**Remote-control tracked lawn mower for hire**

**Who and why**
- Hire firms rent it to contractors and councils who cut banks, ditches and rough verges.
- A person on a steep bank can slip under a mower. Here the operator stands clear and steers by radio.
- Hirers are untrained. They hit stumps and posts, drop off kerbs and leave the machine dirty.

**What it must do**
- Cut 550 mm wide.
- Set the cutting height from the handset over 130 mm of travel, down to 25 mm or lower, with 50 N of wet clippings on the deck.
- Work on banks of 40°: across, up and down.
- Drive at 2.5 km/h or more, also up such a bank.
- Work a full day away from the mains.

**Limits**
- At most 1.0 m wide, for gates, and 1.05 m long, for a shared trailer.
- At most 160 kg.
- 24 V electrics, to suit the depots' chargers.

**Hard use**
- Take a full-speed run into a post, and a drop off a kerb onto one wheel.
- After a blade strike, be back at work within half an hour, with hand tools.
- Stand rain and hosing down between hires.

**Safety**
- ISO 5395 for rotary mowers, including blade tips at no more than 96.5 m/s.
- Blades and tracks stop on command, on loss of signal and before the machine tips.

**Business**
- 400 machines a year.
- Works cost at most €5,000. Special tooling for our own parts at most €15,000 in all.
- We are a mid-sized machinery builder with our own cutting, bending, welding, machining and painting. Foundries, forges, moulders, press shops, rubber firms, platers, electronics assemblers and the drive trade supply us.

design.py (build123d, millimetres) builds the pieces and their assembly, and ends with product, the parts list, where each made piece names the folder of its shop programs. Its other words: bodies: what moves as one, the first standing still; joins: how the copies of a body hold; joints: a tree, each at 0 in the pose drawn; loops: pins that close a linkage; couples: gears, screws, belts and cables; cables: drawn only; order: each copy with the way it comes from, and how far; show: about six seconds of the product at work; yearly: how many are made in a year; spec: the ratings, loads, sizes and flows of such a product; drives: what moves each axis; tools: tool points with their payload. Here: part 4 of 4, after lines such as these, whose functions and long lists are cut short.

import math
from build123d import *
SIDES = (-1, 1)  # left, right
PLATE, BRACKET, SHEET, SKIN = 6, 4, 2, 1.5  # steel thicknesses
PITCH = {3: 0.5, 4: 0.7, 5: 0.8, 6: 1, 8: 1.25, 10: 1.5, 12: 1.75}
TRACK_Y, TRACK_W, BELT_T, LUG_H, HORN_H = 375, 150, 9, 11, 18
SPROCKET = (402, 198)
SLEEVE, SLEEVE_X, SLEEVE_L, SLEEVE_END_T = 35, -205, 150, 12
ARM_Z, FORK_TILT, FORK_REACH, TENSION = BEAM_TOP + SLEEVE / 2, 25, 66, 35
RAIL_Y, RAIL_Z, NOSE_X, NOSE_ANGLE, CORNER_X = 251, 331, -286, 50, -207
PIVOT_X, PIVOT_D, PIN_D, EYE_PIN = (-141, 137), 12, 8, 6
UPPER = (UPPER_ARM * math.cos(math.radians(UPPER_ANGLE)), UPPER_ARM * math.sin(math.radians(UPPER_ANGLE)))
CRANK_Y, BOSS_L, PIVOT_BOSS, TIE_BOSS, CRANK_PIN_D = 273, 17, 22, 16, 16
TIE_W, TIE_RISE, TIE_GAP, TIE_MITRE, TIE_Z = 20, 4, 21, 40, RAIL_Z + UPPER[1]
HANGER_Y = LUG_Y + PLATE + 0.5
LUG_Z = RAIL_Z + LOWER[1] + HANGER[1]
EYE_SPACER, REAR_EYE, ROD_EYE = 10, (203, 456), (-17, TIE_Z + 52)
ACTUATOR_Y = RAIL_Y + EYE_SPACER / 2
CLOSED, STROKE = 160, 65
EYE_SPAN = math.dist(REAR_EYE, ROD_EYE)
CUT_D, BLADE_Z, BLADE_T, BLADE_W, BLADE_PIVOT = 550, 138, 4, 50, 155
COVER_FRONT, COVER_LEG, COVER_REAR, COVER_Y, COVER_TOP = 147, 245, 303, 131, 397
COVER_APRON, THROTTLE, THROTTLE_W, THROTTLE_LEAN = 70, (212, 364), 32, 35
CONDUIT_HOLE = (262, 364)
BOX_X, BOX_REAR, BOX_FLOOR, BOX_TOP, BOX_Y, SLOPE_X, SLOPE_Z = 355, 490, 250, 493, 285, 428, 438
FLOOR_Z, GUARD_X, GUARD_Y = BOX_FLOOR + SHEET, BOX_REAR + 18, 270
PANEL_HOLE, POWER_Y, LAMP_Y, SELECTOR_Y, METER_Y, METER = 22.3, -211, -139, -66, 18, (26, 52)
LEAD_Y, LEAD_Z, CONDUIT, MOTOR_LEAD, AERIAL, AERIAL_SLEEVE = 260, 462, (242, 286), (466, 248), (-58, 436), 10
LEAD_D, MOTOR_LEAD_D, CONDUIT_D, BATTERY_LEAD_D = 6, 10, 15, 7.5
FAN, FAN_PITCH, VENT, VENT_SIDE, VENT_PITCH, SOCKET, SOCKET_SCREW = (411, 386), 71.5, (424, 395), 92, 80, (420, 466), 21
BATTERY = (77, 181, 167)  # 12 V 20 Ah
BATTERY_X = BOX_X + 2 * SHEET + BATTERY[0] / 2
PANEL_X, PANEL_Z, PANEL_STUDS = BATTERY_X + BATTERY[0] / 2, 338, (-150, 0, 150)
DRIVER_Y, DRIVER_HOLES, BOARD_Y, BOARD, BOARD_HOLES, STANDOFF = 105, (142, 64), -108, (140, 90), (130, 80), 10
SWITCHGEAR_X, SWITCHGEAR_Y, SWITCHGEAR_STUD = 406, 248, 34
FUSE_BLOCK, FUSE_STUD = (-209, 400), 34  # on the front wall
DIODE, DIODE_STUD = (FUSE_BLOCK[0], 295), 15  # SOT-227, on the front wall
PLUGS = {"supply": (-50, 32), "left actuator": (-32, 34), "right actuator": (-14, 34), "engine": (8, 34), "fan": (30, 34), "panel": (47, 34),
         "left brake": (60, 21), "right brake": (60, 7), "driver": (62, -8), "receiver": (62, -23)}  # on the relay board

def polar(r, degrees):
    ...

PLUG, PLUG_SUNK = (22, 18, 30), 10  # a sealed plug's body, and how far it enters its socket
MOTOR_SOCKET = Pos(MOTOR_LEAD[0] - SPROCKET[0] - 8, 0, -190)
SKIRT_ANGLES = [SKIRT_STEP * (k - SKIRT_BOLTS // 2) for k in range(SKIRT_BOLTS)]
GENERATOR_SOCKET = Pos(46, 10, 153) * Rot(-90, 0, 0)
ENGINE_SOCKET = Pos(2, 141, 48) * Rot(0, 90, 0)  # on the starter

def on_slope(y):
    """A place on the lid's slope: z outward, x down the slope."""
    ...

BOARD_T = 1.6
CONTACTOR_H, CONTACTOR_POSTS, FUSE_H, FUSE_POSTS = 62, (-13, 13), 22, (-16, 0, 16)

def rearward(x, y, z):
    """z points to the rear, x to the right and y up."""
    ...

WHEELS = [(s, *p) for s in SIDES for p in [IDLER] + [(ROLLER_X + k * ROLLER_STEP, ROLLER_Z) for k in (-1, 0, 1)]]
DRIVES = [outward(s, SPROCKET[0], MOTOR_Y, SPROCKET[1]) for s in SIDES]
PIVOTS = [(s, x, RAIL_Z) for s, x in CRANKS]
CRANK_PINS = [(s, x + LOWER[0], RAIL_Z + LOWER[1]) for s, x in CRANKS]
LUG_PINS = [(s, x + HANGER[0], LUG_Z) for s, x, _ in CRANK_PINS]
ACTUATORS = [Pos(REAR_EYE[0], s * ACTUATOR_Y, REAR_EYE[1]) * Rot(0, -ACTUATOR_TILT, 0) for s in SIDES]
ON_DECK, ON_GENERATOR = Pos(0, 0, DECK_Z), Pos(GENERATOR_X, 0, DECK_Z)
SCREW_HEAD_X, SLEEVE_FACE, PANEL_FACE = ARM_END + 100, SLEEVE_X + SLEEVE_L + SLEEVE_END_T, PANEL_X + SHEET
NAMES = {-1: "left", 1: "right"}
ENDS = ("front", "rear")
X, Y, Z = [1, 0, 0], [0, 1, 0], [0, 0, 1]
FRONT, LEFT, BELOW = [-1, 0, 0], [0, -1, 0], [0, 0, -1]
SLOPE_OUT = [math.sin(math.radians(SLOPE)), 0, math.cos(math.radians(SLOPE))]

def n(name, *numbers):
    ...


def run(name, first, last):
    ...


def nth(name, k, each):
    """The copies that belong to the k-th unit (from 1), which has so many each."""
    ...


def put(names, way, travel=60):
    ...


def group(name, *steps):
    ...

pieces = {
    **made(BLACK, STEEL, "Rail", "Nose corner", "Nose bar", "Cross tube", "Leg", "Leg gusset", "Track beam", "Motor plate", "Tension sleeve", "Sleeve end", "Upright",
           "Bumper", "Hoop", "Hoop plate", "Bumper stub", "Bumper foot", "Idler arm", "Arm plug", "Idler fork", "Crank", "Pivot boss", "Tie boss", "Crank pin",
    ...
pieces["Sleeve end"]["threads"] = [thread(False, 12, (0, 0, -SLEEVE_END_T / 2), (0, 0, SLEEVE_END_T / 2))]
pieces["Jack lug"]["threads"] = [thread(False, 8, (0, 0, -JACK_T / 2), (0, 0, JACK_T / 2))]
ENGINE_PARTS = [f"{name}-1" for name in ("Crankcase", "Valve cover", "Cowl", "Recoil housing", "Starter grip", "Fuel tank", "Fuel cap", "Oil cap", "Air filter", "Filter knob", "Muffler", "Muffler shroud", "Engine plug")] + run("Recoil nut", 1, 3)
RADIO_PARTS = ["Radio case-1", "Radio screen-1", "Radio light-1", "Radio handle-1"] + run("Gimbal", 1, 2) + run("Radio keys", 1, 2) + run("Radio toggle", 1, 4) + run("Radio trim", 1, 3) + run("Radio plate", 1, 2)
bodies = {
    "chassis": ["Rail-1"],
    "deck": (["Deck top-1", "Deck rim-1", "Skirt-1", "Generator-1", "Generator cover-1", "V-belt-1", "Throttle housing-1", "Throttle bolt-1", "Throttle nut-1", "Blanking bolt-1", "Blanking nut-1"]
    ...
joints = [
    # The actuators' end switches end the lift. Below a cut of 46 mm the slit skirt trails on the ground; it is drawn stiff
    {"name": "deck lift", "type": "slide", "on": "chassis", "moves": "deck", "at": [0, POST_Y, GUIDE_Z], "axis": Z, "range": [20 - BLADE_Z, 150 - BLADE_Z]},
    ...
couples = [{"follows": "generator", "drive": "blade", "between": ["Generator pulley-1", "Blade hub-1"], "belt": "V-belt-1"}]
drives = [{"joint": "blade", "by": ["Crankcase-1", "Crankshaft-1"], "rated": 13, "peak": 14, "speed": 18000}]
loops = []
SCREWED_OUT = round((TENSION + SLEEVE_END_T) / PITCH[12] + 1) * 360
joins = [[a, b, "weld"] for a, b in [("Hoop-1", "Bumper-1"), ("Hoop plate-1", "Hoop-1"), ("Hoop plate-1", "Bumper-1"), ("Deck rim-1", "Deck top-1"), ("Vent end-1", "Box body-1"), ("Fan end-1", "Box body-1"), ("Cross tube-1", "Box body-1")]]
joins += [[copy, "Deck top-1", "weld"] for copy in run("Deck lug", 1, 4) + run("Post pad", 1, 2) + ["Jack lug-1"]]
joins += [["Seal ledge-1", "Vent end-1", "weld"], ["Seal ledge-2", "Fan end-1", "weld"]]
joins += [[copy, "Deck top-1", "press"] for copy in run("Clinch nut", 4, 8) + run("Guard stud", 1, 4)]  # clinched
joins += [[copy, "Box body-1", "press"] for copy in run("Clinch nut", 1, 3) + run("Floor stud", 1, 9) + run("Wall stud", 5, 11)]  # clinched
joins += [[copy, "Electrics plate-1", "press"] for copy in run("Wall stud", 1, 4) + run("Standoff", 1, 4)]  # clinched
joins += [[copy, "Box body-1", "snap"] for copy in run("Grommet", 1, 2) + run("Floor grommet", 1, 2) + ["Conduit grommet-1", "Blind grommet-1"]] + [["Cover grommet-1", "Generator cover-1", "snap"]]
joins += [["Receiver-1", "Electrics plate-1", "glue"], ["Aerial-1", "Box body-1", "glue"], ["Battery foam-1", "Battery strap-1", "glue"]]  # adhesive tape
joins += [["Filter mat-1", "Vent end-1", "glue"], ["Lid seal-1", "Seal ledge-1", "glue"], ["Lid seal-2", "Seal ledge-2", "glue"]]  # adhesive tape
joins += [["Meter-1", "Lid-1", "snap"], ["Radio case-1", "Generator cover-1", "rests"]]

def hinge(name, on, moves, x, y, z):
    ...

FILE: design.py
for i, s in enumerate(SIDES, 1):
    side = NAMES[s]
    joins += [[f"{a}-{i}", b if "-" in b else f"{b}-{i}", "weld"] for a, b in (
        ("Rail", "Cross tube-1"), ("Rail", "Nose corner"), ("Nose corner", "Nose bar-1"), ("Rail", "Box body-1"), ("Motor plate", "Track beam"), ("Tension sleeve", "Track beam"),
        ("Sleeve end", "Tension sleeve"), ("Upright", "Rail"), ("Bumper stub", "Bumper-1"), ("Bumper stub", "Bumper foot"), ("Arm plug", "Idler arm"), ("Idler arm", "Idler fork"),
        ("Sprocket disc", f"Sprocket cheek-{2 * i - 1}"), ("Sprocket disc", f"Sprocket cheek-{2 * i}"), ("Rod bracket", "Tie bar"))]
    joins += [[leg, f"Rail-{i}", "weld"] for leg in nth("Leg", i, 2)]
    joins += [[gusset, other, "weld"] for k in (2 * i - 1, 2 * i) for gusset in nth("Leg gusset", k, 2) for other in (f"Leg-{k}", f"Track beam-{i}")]
    joins += [[cheek, f"Sprocket hub-{i}", "weld"] for cheek in nth("Sprocket cheek", i, 2)] + [[ear, f"Tie bar-{i}", "weld"] for ear in nth("Tie ear", i, 4)]

    # track drive and tensioner
    bodies[f"{side} sprocket"] = [f"{name}-{i}" for name in ("Drive shaft", "Sprocket key", "Sprocket hub", "Sprocket disc", "Sprocket washer", "Sprocket bolt")] + nth("Sprocket cheek", i, 2)
    hinge(f"{side} track", "chassis", f"{side} sprocket", SPROCKET[0], s * TRACK_Y, SPROCKET[1])
    drives.append({"joint": f"{side} track", "by": [f"Gearhead-{i}", f"Drive shaft-{i}"], "rated": 50, "peak": 110, "speed": 514, "brake": True})
    idler = 4 * i - 3
    bodies[f"{side} idler fork"] = ([f"Idler arm-{i}", f"Arm plug-{i}", f"Idler fork-{i}", f"Axle-{idler}"]
                                    + [copy for name in ("Bearing inner ring", "Axle spacer", "Axle washer", "Axle bolt") for copy in nth(name, idler, 2)])
    bodies[f"{side} tension screw"] = [f"Tension screw-{i}", f"Tension nut-{i}", f"Tension washer-{i}"]  # the lock nut is slackened first and turns by itself
    # Both ranges start at a taut new track; the screw has 40 mm more to take up a stretched one
    joints.append({"name": f"{side} tension screw", "type": "screw", "on": "chassis", "moves": f"{side} tension screw", "at": [SCREW_HEAD_X, s * TRACK_Y, ARM_Z], "axis": X,
                   "pitch": PITCH[12], "range": [0, SCREWED_OUT], "comes_out": True, "holds_by": [f"Tension washer-{i}", f"Sleeve end-{i}"]})
    joints.append({"name": f"{side} idler slide", "type": "slide", "on": "chassis", "moves": f"{side} idler fork", "at": [SLEEVE_X, s * TRACK_Y, ARM_Z], "axis": X, "range": [0, TENSION],
                   "after": {f"{side} tension screw": SCREWED_OUT}})  # the track's pull keeps the plug on the screw
    for k, name in enumerate(("idler", "front roller", "middle roller", "rear roller"), idler):
        bodies[f"{side} {name}"] = nth("Wheel half", k, 2) + nth("Wheel rivet", k, 4) + nth("Bearing outer ring", k, 2)
        hinge(f"{side} {name}", f"{side} idler fork" if k == idler else "chassis", f"{side} {name}", WHEELS[k - 1][1], s * TRACK_Y, WHEELS[k - 1][2])
        couples.append({"follows": f"{side} {name}", "drive": f"{side} track", "between": [f"Wheel half-{2 * k}", f"Sprocket disc-{i}"], "belt": f"Track-{i}"})
        joins += [[ring_copy, half, "press"] for ring_copy, half in zip(nth("Bearing outer ring", k, 2), nth("Wheel half", k, 2))]
        joins += [[spacer, f"Axle-{k}", "press"] for spacer in nth("Axle spacer", k, 2)]

    # lift linkage
    bodies[f"{side} tie bar"] = ([f"Tie bar-{i}", f"Rod bracket-{i}"] + nth("Tie ear", i, 4) + nth("Tie pin", i, 2) + nth("Link washer", i, 2) + nth("Link clip", i, 2)
                                 + [f"{name}-{2 * i}" for name in ("Eye pin", "Eye clip", "Eye spacer")] + nth("Eye washer", 2 * i, 2))
    for k, end in enumerate(ENDS, 2 * i - 1):
        bodies[f"{side} {end} crank"] = [f"{name}-{k}" for name in ("Crank", "Pivot boss", "Tie boss", "Crank pin")] + nth("Pivot bush", k, 2) + nth("Tie bush", k, 2) + [f"Link washer-{k + 4}", f"Link clip-{k + 4}"]
        bodies[f"{side} {end} hanger"] = [f"Hanger-{k}"]
        hinge(f"{side} {end} crank", "chassis", f"{side} {end} crank", PIVOTS[k - 1][1], s * CRANK_Y, RAIL_Z)
        hinge(f"{side} {end} hanger", f"{side} {end} crank", f"{side} {end} hanger", CRANK_PINS[k - 1][1], s * HANGER_Y, CRANK_PINS[k - 1][2])
        loops.append({"between": [f"{side} {end} hanger", "deck"], "at": [LUG_PINS[k - 1][1], s * HANGER_Y, LUG_Z], "axis": Y})
        joins += [[f"{name}-{k}", f"Crank-{k}", "weld"] for name in ("Pivot boss", "Tie boss", "Crank pin")]
        joins += [[bush, f"{where} boss-{k}", "press"] for where in ("Pivot", "Tie") for bush in nth(f"{where} bush", k, 2)]
    hinge(f"{side} tie bar", f"{side} front crank", f"{side} tie bar", PIVOT_X[0] + UPPER[0], s * CRANK_Y, TIE_Z)
    loops.append({"between": [f"{side} tie bar", f"{side} rear crank"], "at": [PIVOT_X[1] + UPPER[0], s * CRANK_Y, TIE_Z], "axis": Y})
    bodies[f"{side} actuator"], bodies[f"{side} rod"] = [f"Actuator case-{i}", f"Actuator cap-{i}"], [f"Actuator rod-{i}"]
    hinge(f"{side} actuator swing", "chassis", f"{side} actuator", REAR_EYE[0], s * ACTUATOR_Y, REAR_EYE[1])
    joints.append({"name": f"{side} actuator", "type": "slide", "on": f"{side} actuator", "moves": f"{side} rod", "at": [ROD_EYE[0], s * ACTUATOR_Y, ROD_EYE[1]],
                   "axis": [(ROD_EYE[0] - REAR_EYE[0]) / EYE_SPAN, 0, (ROD_EYE[1] - REAR_EYE[1]) / EYE_SPAN], "range": [CLOSED - EYE_SPAN, CLOSED + STROKE - EYE_SPAN]})
    loops.append({"between": [f"{side} rod", f"{side} tie bar"], "at": [ROD_EYE[0], s * ACTUATOR_Y, ROD_EYE[1]], "axis": Y})
    drives.append({"joint": f"{side} actuator", "by": [f"Actuator case-{i}", f"Actuator rod-{i}"], "rated": 1200, "peak": 1500, "speed": 5})

# Order of assembly. Each weldment is welded and coated before anything is screwed to it.
order = [{"put": ["Cross tube-1"]}]
for i, s in enumerate(SIDES, 1):
    out = (0, s, 0)
    order += [put(f"Rail-{i}", out), put(f"Nose corner-{i}", FRONT), put(f"Upright-{i}", Z), put(nth("Leg", i, 2), out),
              put(f"Track beam-{i}", out), put(nth("Leg gusset", i, 4)[::2], FRONT, 30), put(nth("Leg gusset", i, 4)[1::2], X, 30),
              put(f"Motor plate-{i}", Z), put(f"Tension sleeve-{i}", Z), put(f"Sleeve end-{i}", Z)]
order += [put("Nose bar-1", FRONT),
          group("box", "Box body-1", put("Vent end-1", LEFT), put("Fan end-1", Y), put(run("Seal ledge", 1, 2), Z, 220), put(run("Clinch nut", 1, 3), FRONT, 20),
                put(run("Floor stud", 1, 9), BELOW, 30), put(run("Wall stud", 5, 8), FRONT, 20), put(run("Wall stud", 9, 11), X, 20)),
          put("@box", X),
          group("bumper", "Bumper-1", put("Hoop plate-1", Z), put("Hoop-1", Z), put(run("Bumper stub", 1, 2), X), put(run("Bumper foot", 1, 2), X)),
          put(nth("Crush sleeve", 1, 2), Y), put(nth("Crush sleeve", 2, 2), LEFT), put(run("Crush sleeve", 5, 8), FRONT),
          put("@bumper", FRONT, 200), put(run("Frame bolt", 5, 8), X, 52), put(run("Frame nut", 5, 8), FRONT, 20)]

# Running gear
for i, s in enumerate(SIDES, 1):
    out, inside = (0, s, 0), (0, -s, 0)
    order += [group(f"fork {i}", f"Idler fork-{i}", put(f"Idler arm-{i}", X), put(f"Arm plug-{i}", X, 20)), put(f"@fork {i}", FRONT, 130),
              group(f"tensioner {i}", f"Tension screw-{i}", put(f"Tension nut-{i}", FRONT, 70), put(f"Tension washer-{i}", FRONT, 70)), put(f"@tensioner {i}", X, 60)]
    for k in range(4 * i - 3, 4 * i + 1):
        ends = ((2 * k - 1, LEFT), (2 * k, Y))
        halves = [group(f"half {e}", f"Wheel half-{e}", put([f"Bearing inner ring-{e}", f"Bearing outer ring-{e}"], [-v for v in way], 30)) for e, way in ends]
        order += [*halves, group(f"wheel {k}", f"@half {2 * k - 1}", put(f"Axle-{k}", Y, 80), put(f"@half {2 * k}", Y, 40), put(nth("Wheel rivet", k, 4), Y, 30),
                                 *[put(f"Axle spacer-{e}", way, 20) for e, way in ends]),
                  put(f"@wheel {k}", FRONT if k % 4 == 1 else BELOW, 100)]
        order += [put(f"{name}-{e}", way, 25) for e, way in ends for name in ("Axle washer", "Axle bolt")]
    order += [{"put": [f"{name}-{i}" for name in ("Gearhead", "Drive motor", "Motor brake", "Motor plug", "Drive shaft")], "path": [[0, -s * 52, 0], [0, 0, -150]]},
              put(nth("Motor bolt", i, 4), out, 30), put(f"Sprocket key-{i}", X, 15),
              group(f"sprocket {i}", f"Sprocket hub-{i}", put(f"Sprocket cheek-{2 * i - 1}", LEFT, 40), put(f"Sprocket disc-{i}", Y, 40), put(f"Sprocket cheek-{2 * i}", Y, 40)),
              put(f"@sprocket {i}", out), put(f"Sprocket washer-{i}", out, 20), put(f"Sprocket bolt-{i}", out, 30)]

# The deck, on the bench
RADIAL = [(*polar(-1, a), 0) for a in SKIRT_ANGLES]
order += [group("deck", "Deck top-1", put("Deck rim-1", BELOW), put(run("Deck lug", 1, 4), Z), put(run("Post pad", 1, 2), BELOW), put("Jack lug-1", Z),
                put(run("Clinch nut", 4, 8), BELOW, 20), put(run("Guard stud", 1, 4), Z, 30), put("Skirt-1", FRONT),
                *[step for k, way in enumerate(RADIAL, 1) for step in (put(f"Skirt washer-{k}", way, 20), put(f"Skirt bolt-{k}", way, 30), put(f"Skirt nut-{k}", [-v for v in way], 20))],
                put(run("Post foot", 1, 2), Z), put(run("Post", 1, 2), Z), put(run("Bolt M10", 1, 2), BELOW),  # tightened only when the posts run in their guides
                group("jack", "Jack screw-1", put("Jack nut-1", X, 50)), put("@jack", FRONT),
                put(ENGINE_PARTS + ["Crankshaft-1"], Z, 350), put(run("Bolt M8", 1, 4), BELOW), put(["Generator-1", "Generator shaft-1", "Generator plug-1"], Z, 250), put(run("Bolt M8", 5, 6), BELOW),
                put("Hub key-1", X, 15), put("Pulley key-1", X, 6), put(["Blade hub-1", "Generator pulley-1"], BELOW), put("Pulley washer-1", BELOW), put("Pulley bolt-1", BELOW),
                {"put": ["V-belt-1"], "in_place": "wound"},  # an endless belt, laid on with the generator slid forward
                put("Belt guard-1", BELOW), put(run("Guard nut", 1, 4), BELOW),
                put("Blanking bolt-1", Z), put("Blanking nut-1", BELOW),
                group("cover", "Generator cover-1", put("Cover grommet-1", Y, 12), put(["Throttle housing-1", "Throttle lever-1"], Y), put("Throttle bolt-1", Y), put("Throttle nut-1", LEFT, 20)),
                put("@cover", Z, 220), put(run("Bolt M6", 1, 5), Z, 30),
                group("blades", "Blade carrier-1", put(run("Blade", 1, 2), BELOW), put(run("Blade bush", 1, 2), BELOW), put(run("Blade screw", 1, 2), BELOW), put(run("Blade nut", 1, 2), Z)),
                put("@blades", BELOW), put("Centre bush-1", BELOW), put("Centre screw-1", BELOW), put(run("Shear bolt", 1, 2), BELOW)),
          put("@deck", BELOW, 520)]

# Guides and linkage
for i, s in enumerate(SIDES, 1):
    out, inside = (0, s, 0), (0, -s, 0)
    order += [put(f"Guide bracket-{i}", Z, 220), put(nth("Frame bolt", i, 2), out),
              *[{"put": [nut], "path": [[0, -s * 17, 0], [e * 45, 0, 0], [0, 0, 220]]} for nut, e in zip(nth("Frame nut", i, 2), SIDES)],
              put(f"Linear bush-{i}", Z, 220), put(nth("Bush screw", i, 4), Z, 30)]
    for k in (2 * i - 1, 2 * i):
        order += [group(f"crank {k}", f"Crank-{k}", put([f"Pivot boss-{k}", f"Tie boss-{k}", f"Crank pin-{k}"], out),
                        put([f"Pivot bush-{2 * k - 1}", f"Tie bush-{2 * k - 1}"], inside, 20), put([f"Pivot bush-{2 * k}", f"Tie bush-{2 * k}"], out, 20),
                        put(f"Hanger-{k}", inside, 20), put(f"Link washer-{k + 4}", inside, 20), put(f"Link clip-{k + 4}", FRONT, 30)),
                  put(f"@crank {k}", out, 80), put(f"Pivot pin-{k}", out, 70), put(f"Pivot washer-{k}", inside, 12), put(f"Pivot clip-{k}", FRONT, 32),
                  put(f"Lug pin-{k}", out, 25), put(f"Link washer-{k + 8}", inside, 12), put(f"Link clip-{k + 8}", FRONT, 30)]
    order += [group(f"tie bar {i}", f"Tie bar-{i}", put(n("Tie ear", 4 * i - 3, 4 * i - 1), inside), put(n("Tie ear", 4 * i - 2, 4 * i), out), put(f"Rod bracket-{i}", Z)),
              put(f"@tie bar {i}", Z), put(nth("Tie pin", i, 2), out), put(nth("Link washer", i, 2), inside, 12), put(nth("Link clip", i, 2), FRONT, 30),
              put([f"Actuator case-{i}", f"Actuator cap-{i}", f"Actuator rod-{i}"], Z), put(nth("Eye spacer", i, 2), Z, 30), put(n("Eye washer", 4 * i - 3, 4 * i - 1), out, 20),
              put(nth("Eye pin", i, 2), out), put(n("Eye washer", 4 * i - 2, 4 * i), inside, 10), put(nth("Eye clip", i, 2), Z, 40),
              {"put": [f"Track-{i}"], "in_place": "wound"}]  # endless: hooked on the sprocket and levered over the slackened idler

# Electrics and covers
order += [put(run("Slot screw", 1, 2), LEFT, 20), put(run("Nut M6", 10, 11), Y, 12), put(run("Nut M4", 19, 21), FRONT, 15),
          put(["Conduit grommet-1", "Blind grommet-1"], FRONT, 12), put(run("Grommet", 1, 2), X, 12), put(run("Floor grommet", 1, 2), Z, 12),
          put("Bypass diode-1", X, 30), put(run("Nut M4", 17, 18), X, 20),
          put(["Contactor-1", "Main fuse-1"], Z, 260), put(run("Nut M6", 6, 9), Z, 30), put("Fuse block-1", X, 30), put(run("Nut M4", 15, 16), X, 20),
          group("electrics", "Electrics plate-1", put(run("Wall stud", 1, 4) + run("Standoff", 1, 4), FRONT, 20)), put("@electrics", Z, 260), put(run("Nut M6", 3, 5), Z, 30),
          put("Aerial-1", FRONT, 20), put("Battery-1", Z, 260), put("Battery-2", Z, 260),
          group("strap", "Battery strap-1", put("Battery foam-1", BELOW)), put("@strap", Z, 260), put(run("Nut M6", 1, 2), Z, 30),
          put(["Motor driver-1", "Relay board-1", "Receiver-1"], X, 80), put(run("Nut M4", 11, 14) + run("Board screw", 1, 4), X, 20),
          {"put": ["Fan-1"], "path": [[0, -15, 0], [0, 0, 160]]}, put(n("Fan screw", 1, 3), Y), put("Hood-2", Y), put(n("Fan screw", 2, 4), Y), put(run("Nut M4", 1, 4), LEFT, 15),
          put("Vent-1", LEFT), {"put": ["Charge socket-1"], "path": [[0, 35, 0], [0, 0, 80]]}, put(n("Vent screw", 1, 3, 5, 6), LEFT), put("Hood-1", LEFT), put(n("Vent screw", 2, 4), LEFT), put(run("Nut M4", 5, 10), Y, 15), put("Filter mat-1", Y, 15),
          {"put": run("Actuator lead tie", 1, 2) + run("Motor lead tie", 1, 2) + ["Harness tie-1", "Conduit tie-1"], "in_place": "tied"},
          group("lid", "Lid-1", put(["Power button-1", "Meter-1", "Meter gasket-1"], SLOPE_OUT), put(["Lamp body-1", "Lamp lens-1"], SLOPE_OUT), put(["Selector head-1", "Selector handle-1"], SLOPE_OUT),
                put(run("Panel nut", 1, 3), [-v for v in SLOPE_OUT], 45)),
          put(run("Lid seal", 1, 2), SLOPE_OUT, 30), put("@lid", Z, 260), put("Motor guard-1", X, 100), put(run("Bolt M6", 6, 8), X, 30), put(RADIO_PARTS, Z, 200)]

# Supply
#   Two 12 V 20 Ah batteries in series feed both fuses of the main holder; all returns meet at the driver's and the battery's minus.
#   24 V, 125 A: main fuse -> contactor (200 A) -> motor driver, in 16 mm2. A diode across the contactor lets braking current back into the battery when it is open.
#   24 V, 50 A: second fuse -> a pair of 6 mm2 in the conduit -> generator (28 V 25 A) and starter. They keep the battery if the main fuse blows.
#   24 V, fuse block ahead of the contactor: 15 A -> charge socket (10 A); 10 A -> relay contacts for actuators, starter solenoid and the flywheel brake's magnet, in 1.25 mm2;
#     5 A -> power button -> control rail: contactor's coil, relay coils, brakes, the board's converters, and through 1.1 A fan, lamp and meter.
#   5 V, 1 A: receiver. 3.3 V: controller and tilt sensor.
# Track motors (25 A rated, 60 A peak): the motor driver, in 4 mm2. Their brakes (0.6 A each): relay K5, in 0.75 mm2. One four-core lead runs to each gear motor's plug.
# Actuators (2.5 A each): relays K1 and K2, through the front grommets. Starter: K3. Ignition: K4 earths it unless it is powered, and only then feeds the flywheel brake's magnet.
# Stop: the power button cuts the control rail, which the motors cannot feed, so contactor, brakes and K4 drop together.
#   The selector's stop contact lies in K4's coil. The loss of the radio's signal, or too much tilt, stops engine and tracks.
# The two or more cores to a motor, switch, lamp or plug are drawn as one cable, without lugs and the board's plugs
def cable(d, start, end, *points, finish="black rubber"):
    """It leaves along start and arrives along end. A point is (x, y, z) on the chassis or (body, x, y, z); (point, way) fixes the way there."""
    points, fixed = zip(*[p if len(p) == 2 else (p, None) for p in points])
    places = [Vector(p[-3:]) for p in points]
    ways = [Vector(start), *[Vector(way) if way else (b - a).normalized() + (c - b).normalized() for a, b, c, way in zip(places, places[1:], places[2:], fixed[1:])], Vector(end)]
    rounds = lambda vector: [round(v, 2) for v in vector]
    return {"d": d, "finish": finish, "through": [[p[0] if len(p) > 3 else "chassis", rounds(place), rounds(way.normalized())] for p, place, way in zip(points, places, ways)]}


def at(place, *point):
    return tuple((place * Pos(*point)).position)


def plug(name):
    return at(rearward(PANEL_X + STANDOFF + BOARD_T, BOARD_Y, PANEL_Z), *PLUGS[name], 9)


def over_plug(name, z):
    x, y, _ = plug(name)
    return x + 22, y, z


def terminal(k):
    """The driver's, from the left: plus, minus, left motor, signal, right motor."""
    return PANEL_FACE + 27, DRIVER_Y + 22 * (k - 2), PANEL_Z + 41


def plug_end(place):
    return at(place, 0, 0, PLUG[2] - PLUG_SUNK)


def behind(y, depth):
    return at(on_slope(y), 0, 0, -depth)


def lid_lead(y, depth, turn_y, k):
    """From a control out along the lid and back, so that the lid can be laid aside; k stacks the leads."""
    x, _, z = behind(y, depth)
    return behind(y, depth), (x - 20, y + 24, max(z - 10, 432.5)), (404, y + 64, 448 + k), (404, turn_y, 462 + 3 * k), (388, turn_y + 17, 466 + 3 * k), (372, turn_y, 468 + 3 * k)


def fuse_way(k):
    """The fuse block's, from below: feed, relay contacts, charge socket, power button."""
    return BOX_X + 17, FUSE_BLOCK[0] - 20, FUSE_BLOCK[1] + 13 * (k - 1.5)


def diode_terminal(s):
    return BOX_X + SHEET + 12, DIODE[0], DIODE[1] + s * 6.5


RED, INTO_SLOPE = "#b3261e plastic", [-v for v in SLOPE_OUT]
POLE_X, POLE_Z = BATTERY_X - 26, FLOOR_Z + BATTERY[2]
POLES = [s * BATTERY[1] / 2 + e * 76 for s in SIDES for e in SIDES]
GENERATOR_FUSE, FUSE_IN, FUSE_OUT = ((SWITCHGEAR_X + x, SWITCHGEAR_Y, FLOOR_Z + FUSE_H + 10) for x in FUSE_POSTS)
CONTACTOR_IN, CONTACTOR_OUT = ((SWITCHGEAR_X + x, -SWITCHGEAR_Y, FLOOR_Z + CONTACTOR_H + 10) for x in CONTACTOR_POSTS)
COIL_MINUS, COIL_PLUS = ((SWITCHGEAR_X, e * 12 - SWITCHGEAR_Y, FLOOR_Z + CONTACTOR_H) for e in SIDES)
CONDUIT_MOUTH, CONDUIT_END = (BOX_X + 18, *CONDUIT), ("deck", CONDUIT_HOLE[0], COVER_Y - 18, CONDUIT_HOLE[1])
cables = [
    # batteries (linked by a flat braid), main fuse, contactor, its diode and driver
    cable(3, Z, BELOW, (POLE_X, POLES[1], POLE_Z), (POLE_X, 0, POLE_Z + 14.5), (POLE_X, POLES[2], POLE_Z)),
    cable(BATTERY_LEAD_D, Z, BELOW, (POLE_X, POLES[3], POLE_Z), ((386, 200, 455), (0.4, 1, 0)), ((400, 234, 417), (0, 0.1, -1)), FUSE_IN, finish=RED),
    cable(BATTERY_LEAD_D, Z, BELOW, FUSE_OUT, (430, 236, 352), ((443, 180, 402), LEFT), ((443, -190, 402), LEFT), CONTACTOR_IN, finish=RED),
    cable(BATTERY_LEAD_D, Z, BELOW, CONTACTOR_OUT, ((452, -170, 414), Y), ((455, 22, 417), Y), terminal(0), finish=RED),
    cable(BATTERY_LEAD_D, Z, BELOW, (POLE_X, POLES[0], POLE_Z), ((377, -129, 456), Y), (384, -20, 446), ((420, 66, 440), (1, 0.6, 0)), terminal(1)),
    cable(4.6, (1, -0.1, 0.1), (0.3, -1, 0), diode_terminal(1), (CONTACTOR_IN[0], 4 - SWITCHGEAR_Y, CONTACTOR_IN[2] - 3), finish=RED),
    cable(4.6, X, LEFT, diode_terminal(-1), (404, -208, 304), (CONTACTOR_OUT[0], 4 - SWITCHGEAR_Y, CONTACTOR_OUT[2] - 3), finish=RED),
    # fuse block, charge socket, power button and coil
    cable(4.6, Z, Y, CONTACTOR_IN, (380, -252, 358), fuse_way(0), finish=RED),
    cable(3, LEFT, FRONT, fuse_way(1), ((390, -246, 392), X), (450, -222, 388), ((472, -175, 372), Y), plug("supply"), finish=RED),
    cable(3, Y, Y, (SOCKET[0] - 5, 22 - BOX_Y, SOCKET[1] - 4), (410, -241, 447), (394, -255, 422), (376, -249, 408), fuse_way(2), finish=RED),
    cable(3, Y, BELOW, (SOCKET[0], 22 - BOX_Y, SOCKET[1]), (405, -225, 462), (376, -186, 446), (POLE_X, POLES[0] - 5, POLE_Z)),
    cable(3, INTO_SLOPE, Y, *lid_lead(POWER_Y, 34, -100, 0), (378, -190, 462), (382, -232, 454), (375, -246, 432), fuse_way(3), finish=RED),
    cable(3, INTO_SLOPE, BELOW, *lid_lead(POWER_Y, 34, -100, 1), (384, -190, 464), (402, -228, 425), COIL_PLUS, finish=RED),
    cable(3, Z, BELOW, COIL_MINUS, (408, -240, 390), (398, -202, 436), (376, -180, 442), (POLE_X, POLES[0] - 3, POLE_Z)),
    # relay board: control rail, return, panel, fan, radio and driver
    cable(3, Z, FRONT, COIL_PLUS, (430, -222, 348), (462, -200, 356), ((472, -173, 368), Y), plug("supply"), finish=RED),
    cable(3, Z, FRONT, terminal(1), (470, 56, 404), (462, -60, 406), (474, -135, 406), (over_plug("supply", 388), BELOW), plug("supply")),
    *[cable(3, INTO_SLOPE, FRONT, *lid_lead(y, depth, 130, k), (374, 10, 460 + 3 * k), (392, -24 - 3 * k, 456), (420, -32 - 3 * k, 437), (448, -35 - 3 * k, 423), (472, -46 - 3 * k, 408), over_plug("panel", 386 + k), plug("panel"))
      for k, (y, depth) in enumerate(((METER_Y, 18), (SELECTOR_Y, 38), (LAMP_Y, 34)))],
    cable(3, LEFT, FRONT, (FAN[0] + 37, BOX_Y - SHEET - 25, FAN[1] + 20), (456, 200, 420), (474, 100, 430), (478, -40, 424), (478, -72, 410), (over_plug("fan", 391), BELOW), plug("fan")),
    cable(2, X, BELOW, (BOX_X + SHEET + 0.5, *AERIAL), (410, -30, 436), (440, -16, 428), (PANEL_FACE + 10, -7, 400), (PANEL_FACE + 4, -5, PANEL_Z + 24)),
    cable(3, X, FRONT, (PANEL_FACE + 8, -9, PANEL_Z + 17), ((474, -24, 338), (0, -1, -1)), plug("receiver")),
    cable(3, X, BELOW, plug("driver"), ((480, -20, 340), Y), (481, 60, 388), ((474, 108, 402), Y), terminal(3)),
    # to the deck: the generator's pair and the cores for solenoid, ignition and flywheel brake share the conduit, which bows as the deck moves
    cable(4.6, X, (1, 0.5, -0.2), CONDUIT_MOUTH, (GENERATOR_FUSE[0] - 3, SWITCHGEAR_Y - 2, GENERATOR_FUSE[2]), finish=RED),
    cable(4.6, X, BELOW, CONDUIT_MOUTH, (406, 228, 308), (428, 208, 372), ((452, 160, 402), LEFT), ((460, 108, 402), LEFT), terminal(1)),
    cable(4, X, FRONT, CONDUIT_MOUTH, (402, 223, 308), (416, 206, 390), ((456, 150, 432), LEFT), ((470, -66, 430), LEFT), (over_plug("engine", 394), BELOW), plug("engine")),
    cable(CONDUIT_D, FRONT, LEFT, CONDUIT_MOUTH, ((BOX_X, *CONDUIT), FRONT), (("deck", CONDUIT_HOLE[0], COVER_Y, CONDUIT_HOLE[1]), LEFT), CONDUIT_END),
    cable(8, LEFT, LEFT, CONDUIT_END, ("deck", *plug_end(ON_GENERATOR * GENERATOR_SOCKET))),
    cable(9, LEFT, FRONT, CONDUIT_END, (("deck", 224, 70, 342), (-0.85, 0, -0.5)), ("deck", 150, 122, 268), ("deck", 90, 141, 248), ("deck", *plug_end(ON_DECK * ENGINE_SOCKET))),
    cable(5, FRONT, FRONT, ("deck", THROTTLE[0] - 44, COVER_Y + THROTTLE_W / 2, THROTTLE[1] - 18), ("deck", 122, 150, 322), ("deck", 104, 108, 292), ("deck", 112, 0, 286),
          ("deck", 70, -98, 284), ("deck", -99, -112, 286)),
]
for s, place, drive in zip(SIDES, ACTUATORS, DRIVES):
    name, brake = f"{NAMES[s]} actuator", plug(f"{NAMES[s]} brake")
    stripped = (BOX_X + 17, s * LEAD_Y, LEAD_Z)  # the sheath ends behind the tie
    cables += [cable(LEAD_D, Y, X, (name, *at(place, -22, 28, 38)), (name, *at(place, 4, 58, 26)), (240, s * ACTUATOR_Y + 36, 442), (266, s * ACTUATOR_Y + 14, 416), (308, s * LEAD_Y, 426),
                     ((BOX_X - 2, s * LEAD_Y, LEAD_Z), X), stripped),
               cable(4, X, FRONT, stripped, (415, s * 236, 446), (462, s * 190, 420), *([(481, 60, 420), (480, -92, 420)] if s > 0 else [(476, -168, 421)]), (over_plug(name, 394), BELOW), plug(name))]
    fork = (MOTOR_LEAD[0], s * MOTOR_LEAD[1], BOX_FLOOR + 24)  # inside the box the motor's cores part from the brake's
    cables += [cable(MOTOR_LEAD_D, (0, s, 0), Z, plug_end(drive * MOTOR_SOCKET), ((*fork[:2], BOX_FLOOR + 1), Z), fork),
               cable(7, Z, BELOW, fork, (468, s * 238, 360), *([((464, -170, 424), Y), ((464, 62, 424), Y)] if s < 0 else [((468, 185, 415), LEFT)]), terminal(3 + s)),
               cable(4, Z, FRONT, fork, ((474, s * 222, 297), (0, -s, 0)), ((479, brake[1] + s * 40, 294), (0, -s, 0)), (over_plug(f"{NAMES[s]} brake", brake[2] - 20), Z), brake)]

# the tilt sensor refuses any drive or turn that lifts the nose past 22 degrees, and stops engine and tracks at 27.
product = {
    "name": "Remote-control tracked lawn mower",
    "yearly": 400,
    "pieces": pieces,
    "bodies": bodies,
    "joins": joins,
    "joints": joints,
    "loops": loops,
    "couples": couples,
    "drives": drives,
    "tools": [{"on": "Blade hub-1", "at": [0, 0, BLADE_Z], "payload_kg": 0}],
    "cables": cables,
    "order": order,
    "show": [{"move": {"selector": 45, "throttle": 45}, "seconds": 0.5},  # start
             {"move": {"selector": 0, "blade": 720, "left actuator": -38, "right actuator": -38}, "seconds": 1.5},  # lower the deck
             {"move": {"blade": 2160, "left track": 360, "right track": 360}, "seconds": 2, "steady": True},  # mow
             {"move": {"blade": 2880, "left track": 540, "right track": 180}, "seconds": 1, "steady": True},  # turn on the spot
             {"move": {"blade": 3240, "throttle": 0, "left actuator": 0, "right actuator": 0}, "seconds": 1.5}],
    "spec": {"size": [930, 900, 560], "grams": 142000, "volts": 24,
             "work": [{"drive": "left actuator", "by": "motor", "out": "deck lift", "travel": 130, "newtons": 50, "rated": 1200}]},  # wet clippings, beyond the deck's own weight
}
